Laboratories and light workshops want to automate jobs laid out for people: fetching a crate, loading a machine, clearing a bench. They need a two-armed robot on a wheeled base, with a body that rises and sinks and a camera that looks round.

It works indoors on hard, dry, level floors, among people, and passes ordinary doors. It must drive sideways along a bench without turning round. Each elbow must be able to move aside while its gripper stands still. No cable may hang outside the arms.

Grippers are the customer's own. They fit an ISO 9409-1-31.5-4-M5 face and take 48 V and CAN from a four-pin M8 socket. The stereo camera is given: 175 x 43 x 30 mm, 230 g, with two M3 threads 36 mm apart underneath.

| Need | Target |
|---|---|
| Volume | 100 a year |
| Payload, each arm, gripper included, at full reach | 3 kg |
| Reach, shoulder axis to tool face | at least 800 mm |
| Height adjustment of both shoulders | at least 450 mm, at 130 mm/s |
| Driving speed, any direction | at least 0.7 m/s |
| Door ramps, slowly, load held close | 1 in 12 |
| Base footprint | at most 550 x 550 mm |
| Width with arms hanging | at most 600 mm |
| Height with the body raised | at most 2,000 mm |
| Mass | at most 110 kg |
| Camera | turns 80° each way, looks 50° down |
| Both arms loaded at full reach, level floor | does not tip |
| Supply | 48 V on board, 4 h of mixed work |
| Emergency stop | category 1, IEC 60204-1 |
| Loss of power | arms and body hold their place |
| Gap under the lowered body | at least 100 mm, ISO 13854 |

The designer's answer:

## What 3 kg at arm's length asks

I give each arm 894 mm from shoulder to tool face: 408 mm to the elbow, 425 mm to the wrist and 61 mm to the face. The load alone puts 3 × 9.81 × 0.894 = 26 N m on the shoulder. With the arm's own weight I estimate 60 N m, and 23 N m at the elbow.

Adding up the assemblies gives about 102 kg. I size for that plus 6 kg of load, so 108 kg.

## Standing up on a 536 mm base

The steering axes lie 198 mm from the middle, fore and aft. The wheels trail by 14 mm, so the front tyres touch 184 to 212 mm ahead. With both arms level, loaded and raised, I estimate the centre of mass 102 mm ahead. The margin is then 82 mm at worst, or 108 × 9.81 × 0.082 = 87 N m. A base 60 mm shorter, with 3.6 kg less ballast, would leave only 40 mm, or 103 × 9.81 × 0.04 = 40 N m. This decides what goes where: the battery stands at the back, with two steel blocks of 13.6 kg together beneath it. The controller may spend 30 N m on speeding up the arms. Stretched backward instead, they leave only about 59 mm, so the controller keeps loaded arms bent there.

## Four choices

| Choice | Alternative at the brief's limits | Why it loses |
|---|---|---|
| Four powered casters | Two driven wheels and free casters | A sidestep needs two quarter turns, with loaded arms sweeping almost a metre |
| Ball screw in a telescopic column | Belt hoist | About 440 N on an 18-tooth pulley is 440 × 0.0143 = 6.3 N m; the lift motor gives 0.64, so it would need a 10:1 gearbox |
| Two-cheek yokes at shoulder and elbow | One cheek on the output | The actuator's bearing alone takes the 60 N m of tilt; a second bearing about 60 mm away makes it a pair of 1,000 N |
| Wrist pitch by crank and rod | Actuator on the wrist axis | 40 mm of actuator beside a 60 mm drum makes a wrist over 100 mm wide |

Seven axes an arm let the elbow move while the tool stands still.

## Casters without twisting cables

Both motors of a caster stand on its fixed housing. One steers through 18:72 gears. The other drives an idler on the steering axis, an upright shaft and a 15:45 bevel pair. Steering can therefore turn endlessly.

Each wheel motor gives 0.2 × 5 × 0.95 × 3 × 0.98³ = 2.7 N m, or 54 N at the tyre.

## A column that slides with little shake

The inner tube is 100 mm wide and the outer 118 mm. Eight acetal pads guide it. In each row two are fixed and two float on foam springs, which take up the extrusions' tolerance. With the body at the top, the rows are still 259 mm apart. The arms' 120 N m then press with 120 / 0.259 = 463 N, or 0.23 MPa on a pad's 64 x 32 mm flat. Backward or sideways, more than 100 × 0.259 = 26 N m overcomes a spring, and the tube gives by 0.3 mm where the stroke is tightest, slightly more elsewhere.

A 16 x 5 screw turns at 1,800 rpm for 150 mm/s. The motor's brake holds it through the belt, which pulls only about 15 N at rest.

## Torque, axis by axis

| Axis | Needed | Rated / peak |
|---|---|---|
| Shoulder pitch, roll | 60 N m, estimate | 67 / 123 |
| Elbow | 23 N m, estimate | 28 / 60 |
| Upper arm yaw, elbow bent square | 23 + 7 × 9.81 × 0.038 = 26 N m, estimate | 28 / 60 |
| Forearm yaw, wrist pitch | depends on gripper | 6 / 17 |
| Wrist roll | depends on gripper | 5 / 14 |
| Head tilt | 0.23 × 9.81 × 0.059 = 0.13 N m | 1.6 / 5.5 |
| Lift | about 45 kg, 440 N | 1,000 / 2,500 N |
| Four wheels, 1 in 12 | 108 × 9.81 / 12 = 88 N | 215 N |
| Steering at rest | 2.5 N m, estimate | 3.7 / 9.3 |

Wrist roll sets the gripper's limit: 5 / (3 × 9.81) = 170 mm from its axis. The load's centre may lie about 100 mm beyond the tool face. With upper arm and forearm level and square to each other, upper arm yaw then needs 29 N m, so that pose can be held only briefly. Its brake holds only the rated 28 if power fails, so the controller keeps such a load out of that pose.

The wrist rod works hardest at 45°, where its 23 mm crank has a lever of 16.3 mm. A peak of 17 N m makes 1,045 N, or 65 MPa in its 6 x 2.66 mm section. Pushed, the rod buckles at π² × 193,000 × 9.4 / 100² = 1,790 N.

A shoulder's 123 N m enters the column's cap plate through two 6 mm pins 122 mm apart, at 1,010 N each. I don't rely on the grip of the two M5 screws beside them.

## Pieces for a hundred robots

At this volume I avoid moulds and cast tooling. The two column sections are the exception: extrusion gives their screw ports along the full length.

| Pieces | Material | Process and what it asks |
|---|---|---|
| Base plate, frames, spars | aluminium 6061-T6 | laser-cut flat, holes drilled in jigs |
| Skirt, deck, belly plate | aluminium 5052-H32 | laser-cut; only the skirt is rolled |
| Caster housings, cheeks, bridges, flanges | aluminium 6061-T6 | milled, with radii for the cutter |
| Column tubes | aluminium 6063-T6 | extruded, sawn, lead-ins milled |
| Spur gears, shafts | steel 42CrMo4 | turned; gears hobbed |
| Guide pads | acetal | milled |
| Wrist rods | stainless steel 304 | laser-cut, eyes drilled |
| Torso, limb and rear covers | PETG | printed, 2.4 to 3 mm walls, painted |
| Shoulder covers, small caps | resin | printed, painted |
| Counterweights | steel S235 | sawn, drilled |

Joint actuators, servos, bevel gears, ball screw, battery, computer and safety parts are bought.

## Power, stopping and wires

The pack holds 48 V × 30 Ah = 1,440 Wh, which allows 360 W for four hours. The computer takes 50 W, and two arms holding their loads take 2 × 1.6 × 48 = 154 W.

The stop button opens a safety relay. The drives ramp down and set their brakes, and after 1 s two contactors cut the power. Every arm, lift and caster motor has a spring-applied brake. If power fails, the front casters brake 2.5 s after the rear ones, so that braking does not throw the robot forward.

The arm wires run through hollow actuators and hollow pivots. Hard stops at shoulder pitch, upper arm yaw and forearm yaw keep them from winding up. Inside the column the trunk cable hangs in a loop.

## Building and opening it

Screw, belt and tubes go on the base plate first, then casters, electronics, skirt, deck, battery and rear housing. The torso frame is lowered onto the column. Head and covers follow. Each forearm is joined to its upper arm on the bench, and the finished limb is hung in the shoulder. The leads are threaded before caps and shells cover the joints.

For service, a side door reaches the fuses, the taped joint caps peel off, and one plug frees the rear housing's wires.

## Check against the brief

The controller limits named here are part of the design. Their software isn't in the model yet, and the robot is not released without it.

| Target | Verdict |
|---|---|
| 100 a year | no process needs more; the hours of printing are still to be worked out |
| 3 kg an arm | to be tested; the shoulder has about 10 % in hand with the load's centre at the tool face, 6 % with it 100 mm beyond |
| Reach | met, 894 mm |
| Height adjustment | met, 500 mm at 150 mm/s |
| Driving speed | met, 0.8 m/s with loaded arms drawn in; stretched, only 0.3 m/s, which the buyer has yet to judge |
| Ramp 1 in 12 | pull met, 215 N against 88; by estimate it stands on 9°, and the ramp has 4.8°; braking downhill to be tested, at 0.3 m/s |
| Footprint | met, about 472 x 540 mm over screw heads |
| Width, arms hanging | met, 536 mm, which also passes ordinary doors of some 800 mm |
| Height, raised | met, about 1,800 mm |
| Mass | about 102 kg by tally; to be weighed |
| Camera | met, ±90° and 60° down |
| No tipping at full reach | to be tested, with people kept clear; by estimate 82 mm margin reaching forward, 59 mm backward |
| 48 V, 4 h | voltage met; duration to be tested |
| Category 1 stop | provided; to be tested |
| Holding without power | brakes on every arm and lift drive; to be tested |
| Gap under the body | met, 108 mm |
| Work among people | open: a safety scanner must be added, and contact forces worked out to ISO/TS 15066 |
| Tool face, gripper socket, camera | met: four M5 on a 31.5 mm circle, four-pin M8 with 48 V and CAN, two M3 screws 36 mm apart |
| Driving sideways, elbow free to move aside | met: all four casters steer endlessly, and each arm has a seventh axis |
| No cable outside the arms | met for the robot's own cables, though a short length shows between the side plates above the wrist; the gripper's lead runs outside from its socket, and the buyer must still say if it may |

These weak spots remain:

- At full loaded reach with the body raised, a forward pull of 87 / 1.557 = 56 N at shoulder height tips the robot; on the shorter, lighter base 40 / 1.557 = 26 N would do it. Full reach is for level floors only. Another 8 kg of rear ballast, about 0.4 m behind the front tyres, would add at most 8 × 9.81 × 0.4 / 1.557 = 20 N and use up the 110 kg, so I leave it out. A person can push harder than these 56 N, so people must keep clear of loaded arms at full reach. The brief puts people there, so this stays open: a scanner must have the arms drawn in before anyone is near, or the buyer must agree to a closed-off area, and hasn't yet.
- Losing power at 0.8 m/s in that pose, it may need about 0.5 m to stop. Ramped down within the emergency stop's 1 s, with its centre of mass about 0.73 m up, it would take 108 × 0.8 × 0.73 = 63 N m. With the arms' 30 N m that passes the 87 N m at which it tips. The controller holds the base to 0.3 m/s while loaded arms are stretched, which brings these down to 0.07 m and 24 N m.
- Hanging arms would meet the deck, so the controller bends the elbows before the body sinks.
- With the hand rolled outward past 65°, its links near the forearm. The controller narrows wrist pitch there, to ±20° at 90°.
- The wrist drum's wall is only 1.65 mm under its pivots and leans on the actuator inside. It needs a peak-load test.
- At that peak the wrist bearing beside the rod takes about 1,000 N, above its static rating of some 700 N. The controller limits wrist pitch to about 11 N m.
- Shoulder pitch has no second bearing. With the arm out sideways, its actuator alone takes about 70 N m of tilt, to be checked against its rating.

design.py (build123d, millimetres) builds the pieces and their assembly, and ends with product, the parts list, where each made piece names the folder of its shop programs. Its other words: bodies: what moves as one, the first standing still; joins: how the copies of a body hold; joints: a tree, each at 0 in the pose drawn; stops: copies that meet at the end of a range; loops: pins that close a linkage; couples: gears, screws, belts and cables; rolls: how it runs on the floor; order: each copy with the way it comes from, and how far; show: about six seconds of the product at work; along: threaded on before the wire is fixed; yearly: how many are made in a year; spec: the ratings, loads, sizes and flows of such a product; drives: what moves each axis; tools: tool points with their payload; harnesses: wires and cables with their ends, holds and runs, cut to length. Part 1 of 5:

FILE: design.py
"""Two-armed mobile manipulator: four powered casters, a lift column, two seven-axis arms and a pan-tilt camera."""

import functools
import itertools
import math
from dataclasses import dataclass, replace

from build123d import *


# ---------------------------------------------------------------- stock and standard parts
SHEET_2, SHEET_3, SHEET_5, SHEET_6, SHEET_8, SHEET_10, SHEET_13 = 1.9, 2.66, 4.76, 6.35, 7.94, 9.53, 12.7
LEAD_IN = 0.5  # chamfer at seats, spigots and shaft ends
EDGE_BREAK = 0.3  # chamfer where a hand meets the cut edge of a sheet too large to tumble
SLIP = 0.04  # comes off a spigot's diameter
PRESS = 0.03  # is added to a pressed pin's diameter
RING_PRESS = 0.01  # comes off a bearing's seat: N7
JOURNAL_PRESS = 0.005  # is added to a bearing's journal: k5
GAP = 0.3  # round printed pieces
CAP, BUTTON, SUNK, LOW = "ISO4762", "ISO7380", "ISO10642", "DIN7984"  # screws and set screws in drives and frames get thread locker
PITCH = {3: 0.5, 4: 0.7, 5: 0.8, 6: 1.0, 8: 1.25}
TAP_DRILL = {3: 2.5, 4: 3.3, 5: 4.2, 6: 5.0, 8: 6.8}
CLEARANCE = {3: 3.4, 4: 4.5, 5: 5.5, 6: 6.6, 8: 9.0}
COUNTERBORE = {3: 6.5, 4: 7.8, 5: 9.8, 6: 11.0}
SCREW_LENGTHS = (5, 6, 8, 10, 12, 14, 16, 18, 20, 22, 25, 30, 35, 40)
HEADS = {  # diameter, height, key
    CAP: {3: (5.5, 3, 2.5), 4: (7, 4, 3), 5: (8.5, 5, 4), 6: (10, 6, 5), 8: (13, 8, 6)},
    BUTTON: {3: (5.7, 1.65, 2), 4: (7.6, 2.2, 2.5), 5: (9.5, 2.75, 3), 6: (10.5, 3.3, 4)},
    SUNK: {3: (6.72, 1.86, 2), 4: (8.96, 2.48, 2.5), 5: (11.2, 3.1, 3)},
    LOW: {4: (7, 2.8, 2.5)},
}
BEARINGS = {  # bore, outside, width, over the inner ring
    "688": (8, 16, 5, 10.6), "F688": (8, 16, 5, 10.6), "608": (8, 22, 7, 12.5), "6800": (10, 19, 5, 12.9), "6000": (10, 26, 8, 15.1),
    "6804": (20, 32, 7, 23.8), "6820": (100, 125, 13, 112.5),
}
BEARING_FLANGE_D, BEARING_FLANGE_T = 18, 1.1  # F688
INSERT_D, INSERT_L = 4, 4
WASHER_T, SMALL_WASHER_T = 1.6, 1  # ISO 7089 M6; ISO 7089 M5 and ISO 7093 M4
DOWEL_D, DOWEL_L, DOWEL_TIGHT, DOWEL_SLIP = 4, 10, 3.99, 4.02  # ISO 2338 m6 and its two reamed holes
LOCATING_SHANK, LOCATING_HEAD, LOCATING_PRESS = DOWEL_L / 2, 4, 0.01  # locating pins: the m6 shank is pressed in, the head slips
DIAMOND_LAND, DIAMOND_FLANK = 1, 30  # a diamond head gives way along the line of two pins
CLINCH_HOLE, CLINCH_D, CLINCH_H, CLINCH_SHANK = 5.4, 7.9, 2, 0.9  # self-clinching nut M4
KEY_W, KEY_L, KEY_SUNK = 3, 14, 1.8  # DIN 6885 A

RIGHT, LEFT, BACK, FRONT, UP, DOWN = (1, 0, 0), (-1, 0, 0), (0, 1, 0), (0, -1, 0), (0, 0, 1), (0, 0, -1)
SIDES = (1, -1)
ABOVE, BELOW = (Align.CENTER, Align.CENTER, Align.MIN), (Align.CENTER, Align.CENTER, Align.MAX)
HERE = Location()


def facing(point, way=UP, across=None):
    """The place at a point whose z runs along way, and whose x runs along across."""
    return Plane(point, x_dir=across or (BACK if abs(way[0]) == 1 else UP if way[0] else RIGHT), z_dir=way).location


def bolt_circle(d, count, start=None):
    angles = [math.radians((180 / count if start is None else start) + 360 * k / count) for k in range(count)]
    return [(d / 2 * math.cos(a), d / 2 * math.sin(a)) for a in angles]


def corners(x, y):
    return [(x, y), (-x, y), (-x, -y), (x, -y)]


@dataclass(frozen=True)
class Screws:
    """A set of like screws. Each seat lies under a head, z outward; the thread begins grip below it."""
    kind: str
    d: int
    length: int
    grip: float
    seats: list

    def at(self, *places):
        return replace(self, seats=[place * seat for place in places for seat in self.seats])


def screws_into(kind, d, grip, points, z=0, way=UP):
    """Screws into a face at height z: the longest that enter by 1.8 diameters at most."""
    length = max(n for n in SCREW_LENGTHS if n <= grip + 1.8 * d)
    return Screws(kind, d, length, grip, [facing((x, y, z + grip * way[2]), way) for x, y in points])


# ---------------------------------------------------------------- joint actuators
OUTPUT_PROUD, SPIGOT_L, BAY_DEPTH = 3, 2, 12
SOCKET_OFF, SOCKET_W, SOCKET_H, SOCKET_DEPTH = {4: 5, 6: 5.5}, {4: 7.2, 6: 10.2}, 7.2, 6.2  # Micro-Fit, by its number of poles


@dataclass(frozen=True)
class Actuator:
    """A hollow joint module: flat strain-wave gear, frameless motor, driver, two encoders and, in the arms, a
    spring-applied brake on the rotor, which holds the rated torque without power and has a release input. Its front face
    is z = 0, its output points to +z, and the bay in its back, with two sockets that are looped pole for pole, opens to +x"""
    name: str
    d: float
    length: float
    case_holes: tuple  # circle, count, thread
    output_d: float
    output_holes: tuple
    pilot: float
    bore: float
    gear: int  # size: the flexspline's diameter in tenths of an inch
    ratio: float
    rated: float
    peak: float
    grams: int
    dowel: float = DOWEL_D
    brake: bool = True

    def front_screws(self, kind, grip):
        return screws_into(kind, self.case_holes[2], grip, bolt_circle(*self.case_holes[:2]))

    def back_screws(self, kind, grip):
        return screws_into(kind, self.case_holes[2], grip, bolt_circle(*self.case_holes[:2]), -self.length, DOWN)

    def output_screws(self, kind, grip):
        return screws_into(kind, self.output_holes[2], grip, bolt_circle(*self.output_holes[:2]), OUTPUT_PROUD)

    def pins(self, place=HERE):
        """The pilot centres a link. Two diamond pins, pressed into the link between the screws, clock it and share the peak torque.
        Each z points into the output, and each x along the line of the two."""
        circle, count, _ = self.output_holes
        return [place * Rot(Z=360 / count) * facing((s * circle / 2, 0, OUTPUT_PROUD), DOWN) for s in SIDES]

    def back_pins(self, place=HERE):
        """A round pin and a diamond pin, pressed into a plate between the back's screws, centre it on the axis."""
        return [place * facing((x, y, -self.length), UP, BACK) for x, y in bolt_circle(self.case_holes[0], 3, 0)[1:]]

    @property
    def poles(self):
        return 6 if self.brake else 4

    def socket(self, side):
        return (9 - self.d / 2, side * SOCKET_OFF[self.poles], BAY_DEPTH / 2 - self.length)


# Motors of 0.65, 0.43, 0.1, 0.08 and 0.025 N m give the rated torques, through gears of 65 % efficiency.
LARGE = Actuator("Large", 110, 50, (100, 6, 4), 52, (40, 6, 5), 22, 16, gear=25, ratio=160, rated=67, peak=123, grams=1750)
MEDIUM = Actuator("Medium", 98, 46, (86, 6, 4), 40, (28, 6, 4), 19, 14, gear=20, ratio=100, rated=28, peak=60, grams=1050)
SMALL = Actuator("Small", 78, 40, (69, 4, 4), 36, (26, 4, 4), 17, 13, gear=14, ratio=100, rated=6, peak=17, grams=500)
WRIST = Actuator("Wrist", 57, 40, (49, 4, 3), 24, (15, 4, 3), 9, 5, gear=11, ratio=100, rated=5, peak=14, grams=330, dowel=3)
NECK = Actuator("Neck", 46, 38, (39, 4, 3), 28, (20, 4, 3), 14, 8, gear=11, ratio=100, rated=1.6, peak=5.5, grams=200, dowel=0, brake=False)
ACTUATORS = (LARGE, MEDIUM, SMALL, WRIST, NECK)

# ---------------------------------------------------------------- base
BASE_W, BASE_L, BASE_R, SKIRT_Z, DECK_Z = 466, 536, 40, 43, 210
SKIRT_X, SKIRT_Y = BASE_W / 2 - SHEET_2, BASE_L / 2 - SHEET_2  # inside faces
DECK_UNDER = DECK_Z - SHEET_5
PLATE_Z, PLATE_T = 106, SHEET_10  # top and thickness of the base plate
PLATE_UNDER = PLATE_Z - PLATE_T
POST_W, POST_T, POST_OFF = 30, 15, 7  # end holes and cross holes lie POST_OFF to either side
POST_H, MID_POST = DECK_UNDER - PLATE_Z, (35, 95)
SKIRT_SCREW_Z, SIDE_SCREW_Y, END_SCREW_X, STAY_SCREW_X = (200, 150), -102, 83, 40
POSTS = [
    *(Pos(s * (SKIRT_X - POST_T / 2), SIDE_SCREW_Y - POST_OFF, PLATE_Z) * Rot(Z=90) for s in SIDES),
    *(Pos(x, y, PLATE_Z) * Rot(Z=0 if x > 0 else 180) for x, y in corners(END_SCREW_X - POST_OFF, SKIRT_Y - POST_T / 2)),
    *(Pos(s * MID_POST[0], MID_POST[1], PLATE_Z) * Rot(Z=90) for s in SIDES),
]
POST_FOOT_SCREWS = screws_into(CAP, 5, PLATE_T, [(-POST_OFF, 0)], 0, DOWN)
POST_HEAD_SCREWS = screws_into(SUNK, 5, SHEET_5, [(-POST_OFF, 0)], POST_H)
STAY_W, STAY_T, STAY_H = 100, 12, 50  # backs the skirt's front
STAY = Pos(0, STAY_T / 2 - SKIRT_Y, PLATE_Z)
STAY_SCREWS = screws_into(CAP, 5, PLATE_T, [(s * 28, 0) for s in SIDES], 0, DOWN)
SKIRT_SCREWS = Screws(BUTTON, 4, 10, SHEET_2, [
    *(facing((s * BASE_W / 2, SIDE_SCREW_Y, z), (s, 0, 0)) for s in SIDES for z in SKIRT_SCREW_Z),
    *(facing((x, s * BASE_L / 2, SKIRT_SCREW_Z[0]), (0, s, 0)) for x, s in corners(END_SCREW_X, 1)),
    *(facing((s * STAY_SCREW_X, -BASE_L / 2, SKIRT_SCREW_Z[1]), FRONT) for s in SIDES),
])
SKIRT_SEAM = 0.6  # at the back
SKIRT_HOLES, SKIRT_HOLE_D = [facing((x, -BASE_L / 2, z), FRONT) for x, z in ((-128, 137), (165, 153))], 3
PORT_Y, PORT_Z, PORT_W, PORT_H, PORT_DEPTH = 71, 83, 70, 27, 19
PORT = facing((-SKIRT_X, PORT_Y, PORT_Z), LEFT, FRONT)
PORT_SCREWS = Screws(CAP, 3, 14, PLATE_T, [Pos(x, y, PLATE_Z) for x, y in ((-221, 28), (-204, 84))])
CHARGE_SOCKET = PORT * Pos(14, 0, -PORT_DEPTH)
CHARGE_SCREWS = Screws(BUTTON, 3, 6, 2, [Pos(s * 13, 0, 2) for s in SIDES])
POWER_BUTTON, POWER_HOLE, BUTTON_L = facing((-BASE_W / 2, -75, 150), LEFT), 12.2, 20
PILLAR_D = 12
BELLY_PILLARS = [*corners(190, 12)[::2], *corners(60, 235)[1::2]]
BELLY_SCREWS = screws_into(BUTTON, 4, SHEET_2, BELLY_PILLARS, SKIRT_Z, DOWN)
BELLY_TOP_SCREWS = screws_into(SUNK, 4, PLATE_T, BELLY_PILLARS, PLATE_UNDER)
GUARD_Z, GUARD_END = 18, 122
GUARD_X, GUARD_POST_Y = 211, (140, 164)  # a post ahead of the wheel holds the skid's nose
GUARD_CORNER, GUARD_SCREWS = (196, 237), [(221, 243), (208, 256), (224, 147)]
WELL_X, WELL_Y, WELL_R = 82, 117, 75  # the belly plate's openings for the wheels
DECK_SLOT = (91, -88, 42, 36)  # middle and size
DECK_CABLE_HOLE, PLATE_CABLE_HOLE = (190, 85), (25, 25)
DECK_CABLE_SLOT, EDGING_T = (36, 62, 13), 1  # a rubber edging keeps the battery leads off the cut edge
POWER_BOARD_W, POWER_BOARD_L, BOARD_T, SPACER_H = 140, 116, 1.6, 10
POWER_BOARD = Pos(148, 0, PLATE_Z + SPACER_H)
POWER_BOARD_HOLES = [*corners(POWER_BOARD_W / 2 - 5, POWER_BOARD_L / 2 - 5), (0, 0)]
POWER_LEAD_HOLES = [(38, 48), (52, 48), (43, 26), (29, 26)]  # the leads of battery and contactors are soldered in
BATTERY_W, BATTERY_L, BATTERY_H = 320, 150, 140
BATTERY, BATTERY_FOOT = Pos(-8, 140, DECK_Z), 3.5  # far back, against the arms' moment
BATTERY_SCREWS = Screws(CAP, 4, 8, BATTERY_FOOT, [Pos(x, y, BATTERY_FOOT) for x, y in corners(BATTERY_W / 2 + 9, 58)])
WEIGHT_W, WEIGHT_L, WEIGHT_H, WEIGHT_Y = 156, 190, 50, 170  # a steel counterweight between the rear casters
WEIGHT_SCREWS = screws_into(CAP, 6, PLATE_T, [(x, 152 + y) for x, y in corners(56, 24)], PLATE_UNDER)
DOOR, DOOR_W, DOOR_H, DOOR_R, DOOR_LAP = facing((BASE_W / 2, 0, 155), RIGHT), 140, 80, 6, (18, 4)  # the way to the fuses and plugs, in the left side
DOOR_SCREWS = Screws(BUTTON, 4, 8, 2 * SHEET_2, [Pos(x, y, SHEET_2) for x, y in corners(DOOR_W / 2 + 10, DOOR_H / 2 - 8)])
DOOR_NUTS = [place * facing((0, 0, -DOOR_SCREWS.grip), DOWN) for place in DOOR_SCREWS.at(DOOR).seats]


def foot_screws(spacing):
    return screws_into(CAP, 4, 3, [(s * spacing / 2, 0) for s in SIDES])


# stop circuit and brake chopper, on the base plate
RELAY, RELAY_SIZE, RELAY_SCREWS = Pos(-156, 0, PLATE_Z) * Rot(Z=90), (99, 114, 22.5), foot_screws(111)
RELAY_SOCKET = (0, -RELAY_SIZE[1] / 2, RELAY_SIZE[2] / 2)
CONTACTOR_X, CONTACTOR_Y, CONTACTOR_D, CONTACTOR_H, TERMINAL_OFF, CONTACTOR_SCREWS = 22, 150, 36, 48, 9, foot_screws(48)
CONTACTORS = [Pos(s * CONTACTOR_X, CONTACTOR_Y, PLATE_Z) * Rot(Z=90) for s in SIDES]
LINK_SCREW, LUG_SCREW = (Screws(BUTTON, 5, 8, grip, [Pos(s * TERMINAL_OFF, 0, CONTACTOR_H + grip)]) for s, grip in ((1, 2), (-1, 1)))
UPPER_WEIGHT, UPPER_WEIGHT_W = Pos(0, 240, PLATE_Z), 110  # a second counterweight, which also takes the chopper's heat
UPPER_WEIGHT_SCREWS = screws_into(SUNK, 5, PLATE_T, [(s * 30, 0) for s in SIDES], 0, DOWN)
CHOPPER, CHOPPER_SIZE, CHOPPER_SCREWS = UPPER_WEIGHT * Pos(Z=WEIGHT_H), (80, 50, 30), foot_screws(92)

# rear housing and tower
HOUSE_X, HOUSE_FRONT, HOUSE_BACK, EAVE_Z, RIDGE_Z, HOUSE_WALL = 229, 28, 222, 312, 452, 3
TOWER_X, TOWER_FRONT, TOWER_PEAK, TOWER_BACK_Z, TOWER_SLOPE = 46, 74, 138, 589, 23
TOWER_TOP = TOWER_BACK_Z + (HOUSE_BACK - TOWER_PEAK) * math.tan(math.radians(TOWER_SLOPE))
STOP_BUTTON = Pos(0, HOUSE_BACK, TOWER_BACK_Z) * Rot(X=-TOWER_SLOPE) * Pos(0, -23, 0)
RESET_BUTTON = facing((0, HOUSE_BACK, 510), BACK)
BASE_RELEASES = {name: facing((s * 24, HOUSE_BACK, 535), BACK) for name, s in zip(("wheels", "lift"), SIDES)}  # buttons that let the brakes go
VENT_Y, VENT_Z, VENT_PITCH, VENT_COUNT = 135, 291, 12, 11
HOUSE_SEAT_Z, FRONT_PILLAR_Y = 312, 42  # the third screw lies behind the column
HOUSE_PILLARS = [*((s * 208, 205) for s in SIDES), (0, FRONT_PILLAR_Y)]
HOUSE_SCREWS = screws_into(CAP, 4, 4, HOUSE_PILLARS, HOUSE_SEAT_Z)
HOUSE_FOOT_SCREWS = screws_into(SUNK, 4, SHEET_5, HOUSE_PILLARS, DECK_Z, DOWN)
FAN_W, FAN_T = 40, 10
FAN = facing((HOUSE_X - HOUSE_WALL - 6, VENT_Y, VENT_Z - 9), LEFT, FRONT)
FAN_SCREWS = Screws(CAP, 3, 14, FAN_T, [Pos(s * 16, -16, FAN_T) for s in SIDES])

# ---------------------------------------------------------------- powered caster, about its steering axis
CASTER_X, CASTER_Y, TRAIL, SWEEP_R = 157, 198, 14, 69
WHEEL_D, WHEEL_W, HUB_D, HUB_W = 100, 36, 80, 32
AXLE_Z = WHEEL_D / 2
MODULE, PINION_TEETH, IDLER_TEETH, STEER_TEETH, GEAR_W, BACKLASH = 1.5, 18, 32, 72, 8, 0.1
BEVEL_TEETH, CROWN_TEETH, BEVEL_FACE = 15, 45, 10
DRIVE_CENTRES, STEER_CENTRES = MODULE * (PINION_TEETH + IDLER_TEETH) / 2, MODULE * (PINION_TEETH + STEER_TEETH) / 2
SHAFT_X = math.sqrt(DRIVE_CENTRES ** 2 - TRAIL ** 2)
SHAFT_D, SHAFT_FLAT, SHAFT_FOOT, SERVO_SHAFT_L = 8, 3.5, 80, 20
TABLE_Z, TABLE_TOP = PLATE_Z - 3, PLATE_Z + BEARINGS["6820"][2]
IDLER_Z, IDLER_W = TABLE_TOP + GEAR_W + 2, 2 * GEAR_W + 1
PINION_L, STEER_PINION_L, MOTOR_PINION_L, PINION_HUB, SET_SCREW_IN, MOTOR_SCREW_IN = 18, 33, 14.5, 18, 5.5, 3.5
GEAR_WINDOWS = [*((PINION_HUB + 2, (s * SHAFT_X, -TRAIL)) for s in SIDES), *((34, (0, s * 28)) for s in SIDES)]  # the first passes the shaft's pinion
HOUSING_ROOF, HOUSING_TOP, HOUSING_R, HOUSING_FLANGE, HOUSING_WALL, OPENING_D = 152, 158.5, 67, 17, 3, 120
# The servo's planetary stage lies in its flange and in the nose that centres it in the housing's roof.
SERVO_W, SERVO_H, SERVO_FLANGE, SERVO_PILOT, SERVO_NOSE, SERVO_SOCKET_Y, SERVO_SOCKET_Z = 60, 45.5, 10, 44, 5.5, 36, 28
SERVO_RATIO, SERVO_EFFICIENCY, MOTOR_RATED, MOTOR_PEAK, MOTOR_BRAKE = 5, 0.95, 0.2, 0.5, 0.18  # N m at the rotor
SERVO_SOCKETS = {"in": 11.5, "home": 0, "out": -11.5}
SERVO_SCREWS = Screws(CAP, 4, 16, SERVO_FLANGE, [Pos(x, y, SERVO_FLANGE) for x, y in corners(25, 25)])
STEER_SERVO, DRIVE_SERVO = Pos(STEER_CENTRES, 0, HOUSING_TOP), Pos(-DRIVE_CENTRES, 0, HOUSING_TOP)
HOME_SENSOR, SENSOR_L = Pos(12, 42, IDLER_Z + GEAR_W + 1), 26  # sees the upright shaft's pinion pass, 1 below it
MESH_EFFICIENCY = 0.98
INNER_EAR, OUTER_EAR = (66, 37), (-67, 18.5)
CASTER_SCREWS = screws_into(CAP, 5, PLATE_T, [(x, s * y) for x, y in (INNER_EAR, OUTER_EAR) for s in SIDES], PLATE_Z, DOWN)
LEG_X, LEG_Y, LEG_W = 28 + SHEET_8 / 2, 33 - TRAIL, 32
LEG_SCREWS = screws_into(CAP, 4, TABLE_TOP + 3.5 - TABLE_Z, [(0, LEG_Y - s * 10) for s in SIDES], TABLE_Z)
FORK_SCREWS = LEG_SCREWS.at(Pos(X=LEG_X), Pos(X=-LEG_X))
AXLE, AXLE_L = facing((0, -TRAIL, AXLE_Z), RIGHT, UP), 2 * LEG_X - SHEET_8
# Dowels place the legs on the turntable, spigots the axle in the legs, and a pilot the crown in the hub: they set the bevel's mesh.
LEG_DOWEL, AXLE_SPIGOT, AXLE_SPIGOT_L = Pos(0, LEG_Y, TABLE_Z), 8, 7.5
AXLE_SCREWS = screws_into(BUTTON, 5, SHEET_8 - AXLE_SPIGOT_L + SMALL_WASHER_T, [(0, 0)], AXLE_L / 2 + AXLE_SPIGOT_L).at(HERE, Rot(X=180))
CROWN_WEB, CROWN_PILOT, HUB_DISH = 5, 2, 4
# The axle's screw clamps leg, axle spacer, inner ring, wheel spacer and inner ring against the axle's shoulder.
AXLE_COLLAR, AXLE_SPACER_BORE = 14, 10.2
AXLE_SPACER_L, WHEEL_SPACER_L = (AXLE_L - HUB_W) / 2 + CROWN_PILOT, HUB_W - HUB_DISH - CROWN_PILOT - 2 * BEARINGS["6000"][2]
SHAFT_LIP, SHAFT_SHIM = 1, 1  # under and between the upright shaft's bearings
CROWN_SCREWS = screws_into(SUNK, 4, CROWN_WEB, bolt_circle(35, 3), HUB_W / 2)
IDLER_SCREW = Screws(BUTTON, 5, 8, 0, [Pos(Z=IDLER_Z + IDLER_W)])
CASTERS = {  # place, turn of the housing, turn of the fork
    "front left": ((CASTER_X, -CASTER_Y), 135, 0), "front right": ((-CASTER_X, -CASTER_Y), 45, 0),
    "rear left": ((CASTER_X, CASTER_Y), 225, 180), "rear right": ((-CASTER_X, CASTER_Y), 315, 180),
}

# ---------------------------------------------------------------- lift, about the column's axis
COLUMN_Y = -65
DROP, RISE = 400, 100
COLUMN = Pos(0, COLUMN_Y, 0)
OUTER_W, OUTER_CHAMFER, OUTER_WALL, OUTER_PORT, OUTER_TOP = 118, 10, 4, 49, 950
INNER_W, INNER_CHAMFER, INNER_WALL, INNER_PORT = 100, 17, 3, 37.5
SUPPORT_FLANGE, SUPPORT_BODY, BUFFER_D, BUFFER_H = 10, 17, 28, 12  # FK12 screw support
NUT_PLATE_Z = PLATE_Z + SUPPORT_FLANGE + BUFFER_H + DROP
INNER_Z = NUT_PLATE_Z + SHEET_13
SCREW_D, SCREW_LEAD, NUT_L, NUT_FLANGE = 16, 5, 50, 10  # SFU1605
# The mast steadies the screw's top bearing and carries the trunk cable. It takes no thrust, and follows the screw with 5 N a mm.
MAST, MAST_D, MAST_WALL, MAST_SEAT = (-33, -16), 20, 2, 20.1
SCREW_SHOULDER, STOP_COLLAR_T = INNER_Z + NUT_L + RISE + BUFFER_H, 4  # the upper buffer lies on a collar of the screw itself
MAST_HEAD_Z, MAST_HEAD_T = SCREW_SHOULDER + STOP_COLLAR_T + 1, 12
SCREW_TOP = MAST_HEAD_Z + MAST_HEAD_T
SCREW_TOP_SCREW = screws_into(CAP, 6, WASHER_T + 0.3, [(0, 0)], SCREW_TOP - 0.3)
LOOP_X, LOOP_Y = 33, 27  # the legs of the trunk's loop
FIN_X, FIN_Y, FIN_T = -22, 22.5, 2  # a fin of the inner tube keeps the loop off the screw
# In each row the first two pads float on their pegs, and foam springs of 100 N press the tube onto the two fixed ones, which bear the arms'
# forward moment. The float takes up both extrusions' 0.3 across; gib screws end it, set to GIB_PLAY at the stroke's tightest place.
PAD_W, PAD_H, PAD_T, PAD_PEG, PAD_PEG_X, PAD_RAMP = 64, 40, 4.97, 10, 15, (4, 1)
PAD_FLOAT, PEG_PLAY, GIB_PLAY, GIB_X, GIB_ACCESS = 0.8, 0.1, 0.3, 27, 5.5
PAD_SPRING_D, PAD_SPRING_FREE, PAD_SPRING_FITTED = 16, 5, 3.3
MOUTH_LEAD, MOUTH_RUN_OUT = 0.8, 10  # lead-ins at the tubes' ends that meet the pads
LOWER_PADS = [Rot(Z=-a) * facing((0, -INNER_W / 2, INNER_Z + 25), FRONT) for a in range(0, 360, 90)]
UPPER_PADS = [Rot(Z=a) * facing((0, OUTER_W / 2 - OUTER_WALL, OUTER_TOP - 25), FRONT) for a in range(0, 360, 90)]
BELT_PITCH, MOTOR_PULLEY, SCREW_PULLEY, BELT_W, BELT_CENTRES, PULLEY_Z = 5, 18, 30, 15, 114.6, 52  # HTD 350-5M
# Each pulley is keyed, and clamped against its shaft's shoulder by an end screw. The torso's weight pulls the belt with 15 N only.
PULLEY_L, LIFT_SHAFT_D, LIFT_NECK_D = 27, 10, 12
PULLEY_KEY = facing((LIFT_SHAFT_D / 2 - KEY_SUNK, 0, 17), RIGHT, UP)
PULLEY_SCREW = screws_into(BUTTON, 4, SMALL_WASHER_T + 0.3, [(0, 0)], 0.3, DOWN)
LIFT_MOTOR, LIFT_MOTOR_W, LIFT_MOTOR_H, LIFT_PILOT = Pos(0, -BELT_CENTRES, PLATE_Z), 80, 92, 50
LIFT_SOCKET = (-LIFT_MOTOR_W / 2 - 6, 0, 76)
LIFT_FLANGE, BELT_SLACK, BELT_TAKE_UP = 8.8, 10, 2  # the servo slides in slots, to take the belt and to tension it
LIFT_MOTOR_SCREWS = Screws(CAP, 6, 18, PLATE_T + WASHER_T, [facing((x, y, -PLATE_T - WASHER_T), DOWN) for x, y in corners(33, 33)])
SUPPORT_SCREWS = screws_into(CAP, 4, SUPPORT_FLANGE, bolt_circle(44, 4), PLATE_Z)
NUT_SCREWS = screws_into(CAP, 5, NUT_FLANGE, bolt_circle(38, 4), INNER_Z)
OUTER_SCREWS = screws_into(CAP, 8, PLATE_T, corners(OUTER_PORT, OUTER_PORT), PLATE_Z, DOWN)
INNER_SCREWS = screws_into(CAP, 6, SHEET_13, corners(INNER_PORT, INNER_PORT), INNER_Z, DOWN)

TIE_MOUNT_W, TIE_MOUNT_H = 19, 4.5
TIE_MOUNTS = {  # each leads its cable along its own x
    "caster": facing((0, COLUMN_Y + OUTER_W / 2, 188), BACK, LEFT), "lift back": facing((0, COLUMN_Y + OUTER_W / 2, 166), BACK, LEFT),
    "lift side": facing((-OUTER_W / 2, COLUMN_Y - 25, 168), LEFT, FRONT), "switch": facing((-40, 60, PLATE_Z), UP, LEFT),
    "charger": facing((-70, 45, PLATE_UNDER), DOWN, LEFT), "stop": facing((TOWER_X - HOUSE_WALL, 150, RIDGE_Z + 22), LEFT, UP),
    "post": facing((MID_POST[0] - POST_T / 2, MID_POST[1], 176), LEFT, BACK), "switch side": facing((-140, 0, PLATE_Z + RELAY_SIZE[2]), UP, (-1, -1, 0)),
    "trunk": facing((-44, 8, PLATE_UNDER), DOWN, (-1, -0.7, 0)), "housing": facing((150, HOUSE_FRONT + HOUSE_WALL, 295), BACK, LEFT),
    "front caster": facing((CASTER_X - 7, 14 - CASTER_Y, HOUSING_TOP), UP, (-1, -1, 0)), "relay": facing((0, COLUMN_Y + OUTER_W / 2, 144), BACK, LEFT),
    "coils": facing((MID_POST[0] - POST_T / 2, MID_POST[1], 124), LEFT, BACK), "chopper": facing((MID_POST[0] + POST_T / 2, MID_POST[1], 176), RIGHT, BACK),
    "contactors": facing((MID_POST[0], MID_POST[1] - POST_W / 2, 152), FRONT, LEFT),
}

# ---------------------------------------------------------------- torso
TORSO_X, TORSO_TOP, TORSO_R, TORSO_WALL = 85, 1580, 7, 3
CHEST_Y, BACK_Y, BELLY_Y, CHEST_Z, BEVEL_Z = -194, 170, -135, 1168, 1095
SPINE_Y, HUMP_Z = 15, (1195, 1320)  # the lower back
STEP_Z, CUFF_X, CUFF_Z = (827, 841), 77, 718
CUFF_BACK = 3  # passes the rear housing with room for a finger
LID_Z, WAIST_Z, SEAM_Y = 1571, 1176, 5  # seams of the covers
BACK_SEAM = 1.1  # between chest and back cover, takes up the scatter of three long prints
SHOULDER_X, SHOULDER_Z = 208, 1457
FRAME_X = 76  # outer faces of the side frames
MOUNT_W, MOUNT_H, MOUNT_SCREW_Y, MOUNT_SCREW_Z = 140, 158, 51, 70
MOUNT_X, MOUNT_SPARE_HOLES = FRAME_X + SHEET_10, [(64, 57), (-64, 57), (-37, -73)]
CAP_PLATE_Z = SHOULDER_Z - MOUNT_SCREW_Z - SHEET_13 / 2
SHELF_UNDER = SHOULDER_Z + MOUNT_SCREW_Z - SHEET_13 / 2
SHELF_Z, SHELF_BACK = SHELF_UNDER + SHEET_13, BACK_Y - TORSO_WALL
CAP_PLATE_SCREWS = screws_into(CAP, 6, SHEET_13, corners(INNER_PORT, INNER_PORT), CAP_PLATE_Z)
MOUNTS = {s: facing((s * MOUNT_X, COLUMN_Y, SHOULDER_Z), (s, 0, 0), (0, s, 0)) for s in SIDES}
MOUNT_TOP_SCREWS = Screws(SUNK, 5, 20, SHEET_10, [Pos(s * MOUNT_SCREW_Y, MOUNT_SCREW_Z) for s in SIDES])
MOUNT_FOOT_SCREWS = Screws(SUNK, 5, 25, SHEET_10 + SHEET_5, [Pos(s * MOUNT_SCREW_Y, -MOUNT_SCREW_Z) for s in SIDES])
# A dowel in front and a diamond pin behind stand in each edge of the cap plate, pass the side frame and take the shoulder's torque
MOUNT_DOWEL_D, MOUNT_DOWEL_L, MOUNT_DOWEL_TIGHT, MOUNT_DOWEL_SLIP = 6, 20, 5.99, 6.02  # ISO 2338 m6 and its two reamed holes
MOUNT_DOWEL_Y, MOUNT_DOWEL_EDGE = 61, 8
MOUNT_PIN_SHANK, MOUNT_PIN_HEAD, MOUNT_PIN_SLIP = 14, 6, 0.02
MOUNT_DOWELS = [Pos(s * MOUNT_DOWEL_Y, -MOUNT_SCREW_Z, -MOUNT_FOOT_SCREWS.grip) for s in SIDES]
NOTCH_Y, NOTCH_Z, NOTCH_D = -59, 1381, 28
FRAME_HOLES = {"waist": [(-108, 1138), (-6, 1138)], "chest": [(-96, 1371), (-17, 1371)]}
WAIST_SCREWS, CHEST_SCREWS = (
    Screws(SUNK, 3, 12, TORSO_X - FRAME_X, [facing((s * TORSO_X, y, z), (s, 0, 0)) for s in SIDES for y, z in holes])
    for holes in FRAME_HOLES.values())


def cover_screws(y, *spots):
    """Pairs of screws through a front or back cover into heat-set inserts."""
    way = FRONT if y < 0 else BACK
    return Screws(SUNK, 3, 8, TORSO_WALL, [facing((s * x, y, z), way) for x, z in spots for s in SIDES])


LID_FRONT_SCREWS, LID_BACK_SCREWS = cover_screws(CHEST_Y, (71, 1564)), cover_screws(BACK_Y, (71, 1564))
ROSETTE_SCREWS = cover_screws(CHEST_Y, (57, 1204))
SLEEVE_FRONT_SCREWS, SLEEVE_BACK_SCREWS = cover_screws(BELLY_Y, (48, 1088)), cover_screws(SPINE_Y, (48, 1088))
HATCH_SCREWS = cover_screws(BELLY_Y, (65, 1034), (48, 1017))
HATCH_W, HATCH_H, HATCH_Z = 94, 38, 1042
HUMP_SCREWS = cover_screws(SPINE_Y, (60, 1184))
BACK_SCREWS = replace(cover_screws(BACK_Y, (60, SHELF_Z - SHEET_13 / 2)), length=10)
ARM_RELEASES = {s: facing((s * 50, BACK_Y, 1450), BACK) for s in SIDES}  # a button for the brakes of each arm
BOX_W, BOX_L, BOX_H, BOX_Y = 132, 134, 52, 91
BOX_DIMPLES = [(s * 61, y) for s in SIDES for y in (67, 146)]
BOX_SCREWS = Screws(BUTTON, 3, 6, TORSO_WALL, [facing((x, BOX_Y + y, TORSO_TOP - TORSO_WALL), DOWN) for x, y in corners(60.5, 61.5)])
BOX_HOLE = 3.6  # ISO 273 coarse, as both hole patterns are printed
COMPUTER, COMPUTER_W, COMPUTER_H = Pos(0, BOX_Y, SHELF_Z), 110, 72
COMPUTER_SCREWS = screws_into(CAP, 4, SHEET_13, corners(47, 47), 0, DOWN)
COMPUTER_PORTS = {"power": (-36, 7.2, 4.2), "can": (-10, 14.5, 4.5), "camera": (30, 13, 5.5)}  # x, width, height
COMPUTER_PORT_Z = 16
HUB_BOARD_W, HUB_BOARD_L = 120, 80
HUB_BOARD = Pos(0, BOX_Y, SHELF_UNDER - SPACER_H) * Rot(Y=180)
HUB_BOARD_HOLES = corners(HUB_BOARD_W / 2 - 5, HUB_BOARD_L / 2 - 5)
TIE_MOUNTS["neck"] = facing((5, -120, SHELF_Z), UP, FRONT)
TIE_MOUNTS["neck loop"] = facing((0, -120, SHELF_UNDER), DOWN, RIGHT)
TIE_MOUNTS.update({f"shoulder {s}": facing((s * 32, COLUMN_Y - 10, CAP_PLATE_Z + SHEET_13), UP, (-s, 0, 0)) for s in SIDES})
GROMMET_HOLE, CAMERA_LEAD, TRUNK_D = 20, 3, 6.9
GROMMET, TRUNK_GROMMET = Pos(60, -90, TORSO_TOP), Pos(18, 34, CAP_PLATE_Z + SHEET_13)

# ---------------------------------------------------------------- neck, about the crossing of pan and tilt
NECK_Y, TILT_Z = -155, 1624
HEAD = Pos(0, NECK_Y, TILT_Z)
COLLAR_W, COLLAR_L, COLLAR_H = 76, 62, 9
NECK_X, NECK_R, NECK_FOOT, NECK_FLOOR = 28, 26, -34, -24
BRACKET_X, BRACKET_T, BRACKET_R, BRACKET_TOP = 36, 7, 19, 44
CAMERA_W, CAMERA_L, CAMERA_H, CAMERA_PORT_X = 175, 43, 30, 38
PAN_DRIVE = Pos(Z=SHELF_Z + NECK.length - TILT_Z) * Rot(Z=90)
TILT_DRIVE = facing((BRACKET_X - BRACKET_T - OUTPUT_PROUD, 0, 0), RIGHT, DOWN)
NECK_WALL_X = TILT_DRIVE.position.X - NECK.length
PAN_FACE = PAN_DRIVE.position.Z + OUTPUT_PROUD
PAN_CASE_SCREWS = NECK.back_screws(CAP, SHEET_13).at(PAN_DRIVE)
PAN_SCREWS = NECK.output_screws(CAP, 20).at(PAN_DRIVE)
TILT_CASE_SCREWS = NECK.back_screws(CAP, 11).at(TILT_DRIVE)
TILT_SCREWS = NECK.output_screws(SUNK, BRACKET_T).at(TILT_DRIVE)
TILT_SEAT, TILT_SEAT_SIZE = facing((-NECK_X, 0, 0), LEFT), (BEARINGS["688"][1] + 0.03, BEARINGS["688"][2])  # reamed; the bearing is bonded in
TILT_STUB = facing((BRACKET_T - BRACKET_X, 0, 0), LEFT)
TILT_STUB_SCREW = Screws(SUNK, 4, 12, BRACKET_T, [TILT_STUB * Pos(Z=BRACKET_T)])
HOOD_SCREWS = Screws(CAP, 3, 14, 10, [facing((NECK_WALL_X - 10, s * 21.2, NECK_FLOOR + 4), LEFT) for s in SIDES])
CAMERA_SCREWS = screws_into(SUNK, 3, BRACKET_T, [(s * 18, 0) for s in SIDES], BRACKET_TOP, DOWN)

# ---------------------------------------------------------------- shoulder
RING_D, RING_NOSE_D, RING_STRAIGHT, RING_L, RING_SEAT, RING_WALL = 144, 116, 29.5, 46.5, 34.5, 6  # from the mount's face
RING_CIRCLE = 126
RING_SCREWS = screws_into(CAP, 5, SHEET_10, bolt_circle(RING_CIRCLE, 6, 0), 0, DOWN)
A1_DRIVE = Pos(Z=RING_SEAT)
A1_CASE_SCREWS = LARGE.front_screws(SUNK, RING_WALL).at(A1_DRIVE)
# The shoulder link lies about the middle of A2: x toward the torso, z to the front.
HUB_FACE = SHOULDER_X - MOUNT_X - RING_SEAT - OUTPUT_PROUD
HUB = facing((HUB_FACE + OUTPUT_PROUD, 0, 0), LEFT, UP)  # the front face of A1
HUB_DISC_D, HUB_NECK, HUB_T, HUB_LUG, HUB_LUG_Y = 108, 4, 11, 18, (27, 47)
DRUM_R, DRUM_WALL, DRUM_Z = 60, 2.5, 35
STOP_PIN_L, STOP_PROUD = 8, 2.5  # hard stops at A3 and A5 keep the cables from winding up
A1_PIN_D, A1_PIN_L, A1_PIN_HOLE, A1_STOP_R = 8, 10, 7.98, 46  # that of A1 runs in a groove of the hub
A1_RANGE = (-180, 149)
A1_STOPS = {s: Rot(Z=90 + s * (90 + sum(A1_RANGE) / 2)) * Pos(A1_STOP_R, 0, RING_SEAT) for s in SIDES}
A1_SCREWS = LARGE.output_screws(CAP, HUB_T)
HUB_SCREWS = screws_into(BUTTON, 6, SHEET_6, [(HUB_FACE - HUB_T - 8, s * 37) for s in SIDES], LARGE.length / 2).at(HERE, Rot(X=180))
A2_DRIVE = Pos(Z=LARGE.length / 2)
A2_FRONT_SCREWS, A2_BACK_SCREWS = LARGE.front_screws(SUNK, SHEET_6).at(A2_DRIVE), LARGE.back_screws(SUNK, SHEET_6).at(A2_DRIVE)
DRUM_SCREWS = Screws(SUNK, 3, 8, DRUM_Z - LARGE.length / 2 - SHEET_6, [Pos(0, s * 37, DRUM_Z) for s in SIDES])
STUB_D, STUB_BORE, STUB_COLLAR, STUB_PRESS = BEARINGS["6804"][0], 15, 23.5, 0.04
LINER_L, LINER_FLANGE, PLATE_TIE_X = 10, 1, 30  # a plastic bush keeps the wires off the stub's mouth; a tie holds them on the idler plate
STUB_FLOAT = 0.4  # the actuator locates the yoke, and the far bearing finds its place on the stub


# ---------------------------------------------------------------- yokes of shoulder and elbow
@dataclass(frozen=True)
class Yoke:
    """Two cheeks and a bridge, about the middle of the drum: x down the arm, z toward the driven cheek."""
    name: str
    drive: Actuator
    next_drive: Actuator
    skin: tuple  # (x, radius) down the arm, from a ball about the joint
    inner: float  # the cheeks' inner faces
    waist: float  # their inner faces at the bridge's foot
    knee: float  # where the bridge begins to narrow
    roof: tuple  # (x, y) of the bridge's ridge and eave
    cap: tuple  # (x, y, radius) of the circles that the cap's outline wraps
    crown: float
    crown_tilt: float
    window: float  # x of the cable's way into the bridge
    drive_ties: tuple  # (x, y) of the screws from cheek to bridge
    idler_ties: tuple
    idler_thread: int
    dowel: tuple  # (x, y) of the pair of dowels between each cheek and the bridge
    pocket: tuple  # middle radius and width of the pocket that lightens each cheek

    @property
    def length(self):
        return self.skin[-1][0]

    @property
    def seat(self):
        return self.inner + CHEEK_T

    @property
    def next_place(self):
        return facing((self.length + OUTPUT_PROUD, 0, 0), LEFT, UP)

    @property
    def stop_pins(self):
        """One place for the left arm, and one for the right."""
        return [Rot(X=s * 20) * facing((self.length + STOP_PROUD - STOP_PIN_L, self.next_drive.case_holes[0] / 2, 0), RIGHT) for s in SIDES]

    def dowels(self, *sides, relief=0):
        return [facing((self.dowel[0], s * self.dowel[1], side * (self.waist - relief)), (0, 0, side)) for side in sides for s in SIDES]

    def hub_screws(self):
        face = self.drive.length / 2
        grip = self.seat - self.drive.output_holes[2] - 0.5 - face - OUTPUT_PROUD
        return self.drive.output_screws(CAP, grip).at(Pos(Z=face))

    def foot_screws(self):
        return self.next_drive.output_screws(CAP, BRIDGE_FLOOR).at(self.next_place)

    def ties(self, side):
        spots, d = (self.drive_ties, 5) if side > 0 else (self.idler_ties, self.idler_thread)
        return screws_into(CAP, d, 3.5, spots, side * self.inner, (0, 0, side))


CHEEK_T, CHEEK_POCKET, BRIDGE_FLOOR, BRIDGE_RELIEF, KNEE_R, CHEEK_TIE, CAP_WALL = 9, 6, 14, 0.3, 8, 20, 1.6
CABLE_WAY = 13  # passes a Micro-Fit 2x3 plug with its latch pressed
SHOULDER = Yoke("Shoulder", LARGE, MEDIUM, skin=((0, 67.5), (64, 62), (100, 57), (130, 54)), inner=37, waist=21, knee=82,
                roof=((66, 12), (90, 64)), cap=((0, 0, 41), (62, 0, 31), (130, 0, 8.5)), crown=54, crown_tilt=0, window=74,
                drive_ties=((74, 16), (74, 0), (74, -16)), idler_ties=((74, 16), (74, -16)), idler_thread=5,
                dowel=(112, 28), pocket=(38, 20))
ELBOW = Yoke("Elbow", MEDIUM, SMALL, skin=((0, 61), (33, 58), (72, 51), (112, 39)), inner=35, waist=19.5, knee=80,
             roof=((62, 22), (86, 56)), cap=((-12, 11, 16), (2, 0, 28), (69, 6, 11)), crown=54, crown_tilt=4, window=70,
             drive_ties=((72, 6), (72, -6)), idler_ties=((68, 11.5), (68, -11.5)), idler_thread=4, dowel=(105, 22), pocket=(31.5, 19))

# ---------------------------------------------------------------- upper arm, from the seam at its top
SEAM = 1
UPPER_Z = SHOULDER_Z - SHOULDER.length - SEAM
UPPER_ARMS = {s: Pos(s * SHOULDER_X, COLUMN_Y, UPPER_Z) for s in SIDES}
ELBOW_Y, ELBOW_Z, ELBOW_X = -38, -277, 33.5
UPPER_SKIN = ((0, 55), (-95, 55), (-143, 51.5), (-184, 45.5), (-220, 40.5), (-255, 38), (-285, 29), (-305, 12))  # z, radius
SCOOP, SCOOP_BLEND = ((-56, -76), (-42, -142), (-27, -190), (-25.5, -202)), (-40, -220)  # y, z of the hollow front, and of its sweep into the drum
SHELL_WALL = 2.4
A3_DRIVE = Pos(Z=SEAM - OUTPUT_PROUD)
UPPER_FLANGE_Z, FLANGE_T, FLANGE_RIM, FLANGE_LUG = A3_DRIVE.position.Z - MEDIUM.length, 7, 18, 22
A3_CASE_SCREWS = MEDIUM.back_screws(CAP, FLANGE_T).at(A3_DRIVE)
SPAR_X, SPAR_TOP, SPACER_Z, SPACER_L, SPACER_T = MEDIUM.length / 2, UPPER_FLANGE_Z - FLANGE_T, -142, 40, 12
SPAR_SCREWS = Screws(BUTTON, 6, 16, SHEET_6, [facing((s * (SPAR_X + SHEET_6), y, SPAR_TOP - 13), (s, 0, 0)) for s, y in corners(1, 26)])
SPACER_SCREWS = Screws(BUTTON, 5, 14, SHEET_6, [facing((s * (SPAR_X + SHEET_6), 0, SPACER_Z), (s, 0, 0)) for s in SIDES])
SPAR_PIN_SHANK, SPAR_PIN_HOLE = 3, 2.99  # the idler spar takes its stepped pins from either face, for the left arm or the right
ELBOWS = {s: facing((0, ELBOW_Y, ELBOW_Z), (-s, 0, 0), DOWN) for s in SIDES}
A4_DRIVES = {s: ELBOWS[s] * Pos(Z=SPAR_X) * Rot(Z=180 + 60 * s) for s in SIDES}
TIE_MOUNTS.update({f"spar {s}": facing((-s * SPAR_X, 9, -196), (s, 0, 0), DOWN) for s in SIDES})
UPPER_RIM_SCREWS = {s: Screws(SUNK, 3, 5, SHELL_WALL - 0.4, [Rot(Z=a) * facing((0, s * (UPPER_SKIN[0][1] - 0.4), -36), (0, s, 0)) for a in (16, -16)]) for s in SIDES}

UPPER_MID_SCREWS = {s: Screws(CAP, 3, 8, 3, [facing((-8, s * (SPACER_L / 2 + 3), SPACER_Z), (0, s, 0))]) for s in SIDES}

# ---------------------------------------------------------------- forearm, from the seam at its top, and wrist
FORE_Z = UPPER_Z + ELBOW_Z - ELBOW.length - SEAM
FOREARMS = {s: Pos(s * SHOULDER_X, COLUMN_Y + ELBOW_Y, FORE_Z) for s in SIDES}
A6_Z, WRIST_Z, MOUTH_Z, EAR_R = -212, -312, -271, 18
FORE_SKIN = ((0, 44, 44), (-25, 50, 50), (-55, 51, 51), (-98, 49.5, 48.5), (-136, 55, 46), (-172, 78, 44.5), (A6_Z, 150, 43.5))  # z, half axes
FORE_FLATS = ((56, -50), (49.5, -98), (46, -136), (43.5, -172), (42.5, A6_Z), (41.5, MOUTH_Z), (41.2, -340))  # x, z of the flat sides
FORE_X, FORE_FLANGE_T = 33.5, 16  # inner faces of the side plates
FORE_FLANGE_Z = A3_DRIVE.position.Z - SMALL.length
FORE_SCREW_Z = FORE_FLANGE_Z - FORE_FLANGE_T / 2
A5_CASE_SCREWS = SMALL.back_screws(CAP, FORE_FLANGE_T - 5).at(A3_DRIVE)
FORE_SCREWS = Screws(BUTTON, 5, 12, SHEET_5, [facing((FORE_X + SHEET_5, s * 14, FORE_SCREW_Z), RIGHT) for s in SIDES])
BRACE_Z, BRACE_H, BRACE_T = -127, 30, 12  # ties the side plates into a frame
BRACE_SCREWS = replace(FORE_SCREWS, seats=[facing((FORE_X + SHEET_5, 0, BRACE_Z + s * 8), RIGHT) for s in SIDES])
TIE_MOUNTS.update({f"brace {s}": facing((-s * 21, -BRACE_T / 2, BRACE_Z), FRONT, DOWN) for s in SIDES})
TRUNNION_X = FORE_X - BEARING_FLANGE_T  # the bearings' flanges lie inside the plates
A6_DRIVE = facing((FORE_X - SMALL.length, 0, A6_Z), LEFT, UP)  # on the plate at +x; the left forearm is turned half round
A6_CASE_SCREWS = SMALL.back_screws(SUNK, SHEET_5).at(A6_DRIVE)
FORE_SHELL_SCREWS = [Screws(SUNK, 3, length, x - FORE_X - SHEET_5, [facing((x, y, z), RIGHT)])
                     for x, y, z, length in ((48.2, 0, -51, 14), (43, 0, -173, 8), (42.5, 29.5, -183, 8), (41.2, -5, -290, 6))]
CRANK_R, ROD_X, PIN_D, PIN_L, PIN_FLANGE, PIN_SUNK = 23, 30.2, 5.5, 2.9, 1, 4
CRANK_L = ROD_X + A6_DRIVE.position.X - OUTPUT_PROUD
CRANK_SCREWS = SMALL.output_screws(CAP, CRANK_L - 5)
PIN_SCREW = Screws(BUTTON, 3, 12, PIN_SUNK + PIN_L + PIN_FLANGE, [Pos(Z=PIN_L + PIN_FLANGE)])
WRIST_D, WRIST_Y, WRIST_FRONT, LINK_Y = 64, 31, 12, 35
WRIST_PIN = facing((-ROD_X, -CRANK_R, 0), LEFT)
A7_DRIVE = facing((0, WRIST_FRONT - WRIST_Y, 0), FRONT, UP)
WRIST_BACK = 2 * WRIST_Y - WRIST_FRONT - WRIST.length
A7_FRONT_SCREWS, A7_BACK_SCREWS = WRIST.front_screws(CAP, WRIST_FRONT - 3), WRIST.back_screws(CAP, WRIST_BACK - 3)
WRIST_HUB_L = LINK_Y + A7_DRIVE.position.Y - OUTPUT_PROUD
A7_SCREWS = WRIST.output_screws(BUTTON, WRIST_HUB_L + SHEET_6)
WRIST_STUB = facing((0, LINK_Y, 0), BACK)
LINK_PILOT, WRIST_STUB_BORE = 9, 6  # the tool's lead passes the rear pivot
LINK_PINS = [at * facing((0, 0, -WRIST_HUB_L), DOWN) for at in WRIST.pins()]  # in the hub's far end
WRIST_PIN_TIGHT, WRIST_PIN_SLIP, WRIST_PIN_VENT = 2.99, 3.02, 2  # the pins stand on a vented web in the hub's middle
WRIST_LINER = (5, WRIST_STUB_BORE, 5, 9)  # bore, outside, length and flange of the bush that keeps it off the stub's mouth
TOOL_Z, TOOL_D, TOOL_T, TOOL_CIRCLE, LINK_OFF = -61, 56, 8, 31.5, -9
# The gripper's socket is screwed into the rear pivot and looks backward, clear of the tool face. M8, female, IEC 61076-2-104
WRIST_STUB_D, WRIST_STUB_L, TOOL_SOCKET_TAIL, TOOL_SOCKET_L, TOOL_SOCKET_THREAD = 12, 6.5, 4.5, 10, 6
TOOL_SOCKET = WRIST_STUB * Pos(Z=WRIST_STUB_L)
WRIST_CAP, WRIST_CAP_W, WRIST_CAP_L, WRIST_CAP_H = facing((0, -LINK_Y - SHEET_6, 0), FRONT), 25, 39, 3.5
CAP_PEG_D, CAP_PEG_L = 2.6, 2
TOOL_SCREWS = Screws(BUTTON, 3, 12, SHEET_6, [facing((LINK_OFF + x, s * (LINK_Y + SHEET_6), TOOL_Z + TOOL_T / 2), (0, s, 0)) for x, s in corners(6, 1)])


# ================================================================ features that many pieces share
def rod(d, z0, z1, places=(HERE,), mode=Mode.ADD):
    with Locations(*places), Locations((0, 0, min(z0, z1))):
        Cylinder(d / 2, abs(z1 - z0), align=ABOVE, mode=mode)


def bore(d, z0, z1, places=(HERE,)):
    rod(d, z0, z1, places, Mode.SUBTRACT)


def drilled(d, depth, places):
    """Blind holes below each place, which end in the drill's point."""
    for place in places:
        turned((0, 0), (d, 0), (d, -depth), (0, -depth - 0.3 * d), place=place, mode=Mode.SUBTRACT)


def block(xs, ys, zs, mode=Mode.ADD):
    with Locations((min(xs), min(ys), min(zs))):
        Box(abs(xs[1] - xs[0]), abs(ys[1] - ys[0]), abs(zs[1] - zs[0]), align=Align.MIN, mode=mode)


def outline(points, plane=Plane.XY, inset=0):
    """A sketch through corners (u, v) or (u, v, radius), drawn in by inset."""
    with BuildSketch(plane) as sketch:
        flat = [p[:2] for p in points]
        area = sum(a[0] * b[1] - a[1] * b[0] for a, b in zip(flat, flat[1:] + flat[:1]))
        Polygon(*(flat if area > 0 else flat[::-1]), align=None)
        for u, v, radius in (p for p in points if len(p) > 2):
            fillet(sketch.vertices().sort_by_distance((u, v, 0))[0], radius)
        if inset:
            offset(amount=-inset, kind=Kind.INTERSECTION)
    return sketch.sketch


def wrap(circles, plane=Plane.XY, inset=0):
    """A sketch like a belt round circles (u, v, radius), which are listed anticlockwise."""
    circles = [(Vector(u, v), r - inset) for u, v, r in circles]
    normals = []
    for (a, ra), (b, rb) in zip(circles, circles[1:] + circles[:1]):
        normals.append(math.degrees(math.atan2((b - a).Y, (b - a).X) - math.acos((ra - rb) / (b - a).length)))
    with BuildSketch(plane) as sketch:
        with BuildLine():
            arcs = [CenterArc(c, r, normals[k - 1], (normals[k] - normals[k - 1]) % 360) for k, (c, r) in enumerate(circles)]
            for a, b in zip(arcs, arcs[1:] + arcs[:1]):
                Line(a @ 1, b @ 0)
        make_face()
    return sketch.sketch


def turned(*points, place=HERE, mode=Mode.ADD):
    """Revolves the corners (diameter, z) about a place's z; a third number chamfers that corner."""
    spots, profile = [Vector(p[0] / 2, p[1]) for p in points], []
    for k, (point, spot) in enumerate(zip(points, spots)):
        neighbours = (spots[k - 1], spots[(k + 1) % len(spots)])
        profile += [spot + (n - spot).normalized() * point[2] for n in neighbours] if len(point) > 2 else [spot]
    revolve(outline([(p.X, p.Y) for p in profile], Plane(place * Plane.XZ.location)), Axis(place), mode=mode)


def seat(d, depth, place=HERE):
    """A bearing seat or pilot bore with its lead-in, sunk below a place."""
    turned((0, 0), (d + 2 * LEAD_IN, 0), (d, -LEAD_IN), (d, -depth), (0, -depth), place=place, mode=Mode.SUBTRACT)


def bearing_seat(size, place):
    seat(BEARINGS[size][1] - RING_PRESS, BEARINGS[size][2], place)


def journal(size):
    return BEARINGS[size][0] + JOURNAL_PRESS


def spigot(drive, place=HERE):
    """The pilot that centres a piece on the output of an actuator standing at a place."""
    d, tip = drive.pilot - SLIP, OUTPUT_PROUD - SPIGOT_L
    turned((0, tip), (d, tip, LEAD_IN), (d, OUTPUT_PROUD), (0, OUTPUT_PROUD), place=place)


def clearance_holes(screws, sunk=0, past=0):
    """Through holes for a set of screws, with countersinks, or with counterbores that reach sunk above the seats."""
    bore(CLEARANCE[screws.d], 0, -screws.grip - past, screws.seats)
    head = HEADS[screws.kind][screws.d][0]
    if screws.kind == SUNK:
        with Locations(*screws.seats):
            Cone(0.5, head / 2, head / 2 - 0.5, align=BELOW, mode=Mode.SUBTRACT)
    if sunk:
        bore(head if screws.kind == SUNK else COUNTERBORE[screws.d], 0, sunk, screws.seats)


def tapped_holes(screws, through=0):
    """Threads for a set of screws: blind, or through a wall of that thickness."""
    end = screws.grip + through if through else screws.length + 2 * PITCH[screws.d]
    bore(screws.d, -screws.grip, -end, screws.seats)
    if not through:
        bore(TAP_DRILL[screws.d], -end, -end - 2 * PITCH[screws.d], screws.seats)


def dowel_holes(places, side):
    """Blind reamed holes: tight below each place (-1), or a slip fit above it (1)."""
    depth = DOWEL_L / 2 + (0.5 if side > 0 else 0)
    bore(DOWEL_SLIP if side > 0 else DOWEL_TIGHT, 0, side * depth, places)
    bore(DOWEL_D - 0.2, side * depth, side * (depth + 1), places)


def insert_holes(screws):
    bore(INSERT_D, -screws.grip, -screws.grip - INSERT_L - 1.5, screws.seats)


def half_tooth(teeth):
    """(radius, angle from the tooth's middle) up an involute flank of 20 degrees."""
    pitch = MODULE * teeth / 2
    base, root, tip = pitch * math.cos(math.radians(20)), pitch - 1.25 * MODULE, pitch + MODULE
    involute = lambda r: math.tan(a := math.acos(min(base / r, 1))) - a
    start = max(base, root)
    radii = [start + (tip - start) * (k / 4) ** 1.5 for k in range(5)]
    half = (math.pi * MODULE / 2 - BACKLASH) / (2 * pitch) + involute(pitch)
    return [(r, half - involute(r)) for r in [root] * (root < base) + radii]


def spur_outline(teeth, z=0):
    """A spur gear's sketch, with a tooth on +x."""
    flank, step = half_tooth(teeth), 2 * math.pi / teeth
    spot = lambda r, a: (r * math.cos(a), r * math.sin(a))
    edges = []
    for k in range(teeth):
        rising, falling = ([spot(r, k * step + s * a) for r, a in flank] for s in (-1, 1))
        for points in (rising, falling):
            edges.append(Edge.make_spline(points[-5:]))
            if len(points) > 5:
                edges.append(Edge.make_line(*points[:2]))
        edges.append(Edge.make_three_point_arc(rising[-1], spot(flank[-1][0], k * step), falling[-1]))
        edges.append(Edge.make_line(falling[0], spot(flank[0][0], (k + 1) * step - flank[0][1])))
    with BuildSketch(Plane.XY.offset(z)) as sketch:
        make_face(edges)
    return sketch.sketch


def meshing_turn(teeth, mate_teeth, mate_turn, bearing):
    """The turn of a spur gear that stands in the direction bearing from its mate."""
    return bearing + 180 + 180 / teeth + (bearing - mate_turn) * mate_teeth / teeth


# ================================================================ base
def caster_places():
    return [Pos(*spot) * Rot(Z=turn) for spot, turn, _ in CASTERS.values()]


def guard_screws(*sides):
    return Screws(CAP, 3, 14, PLATE_T, [Pos(s * x, y, PLATE_Z) for s in sides for x, y in GUARD_SCREWS])
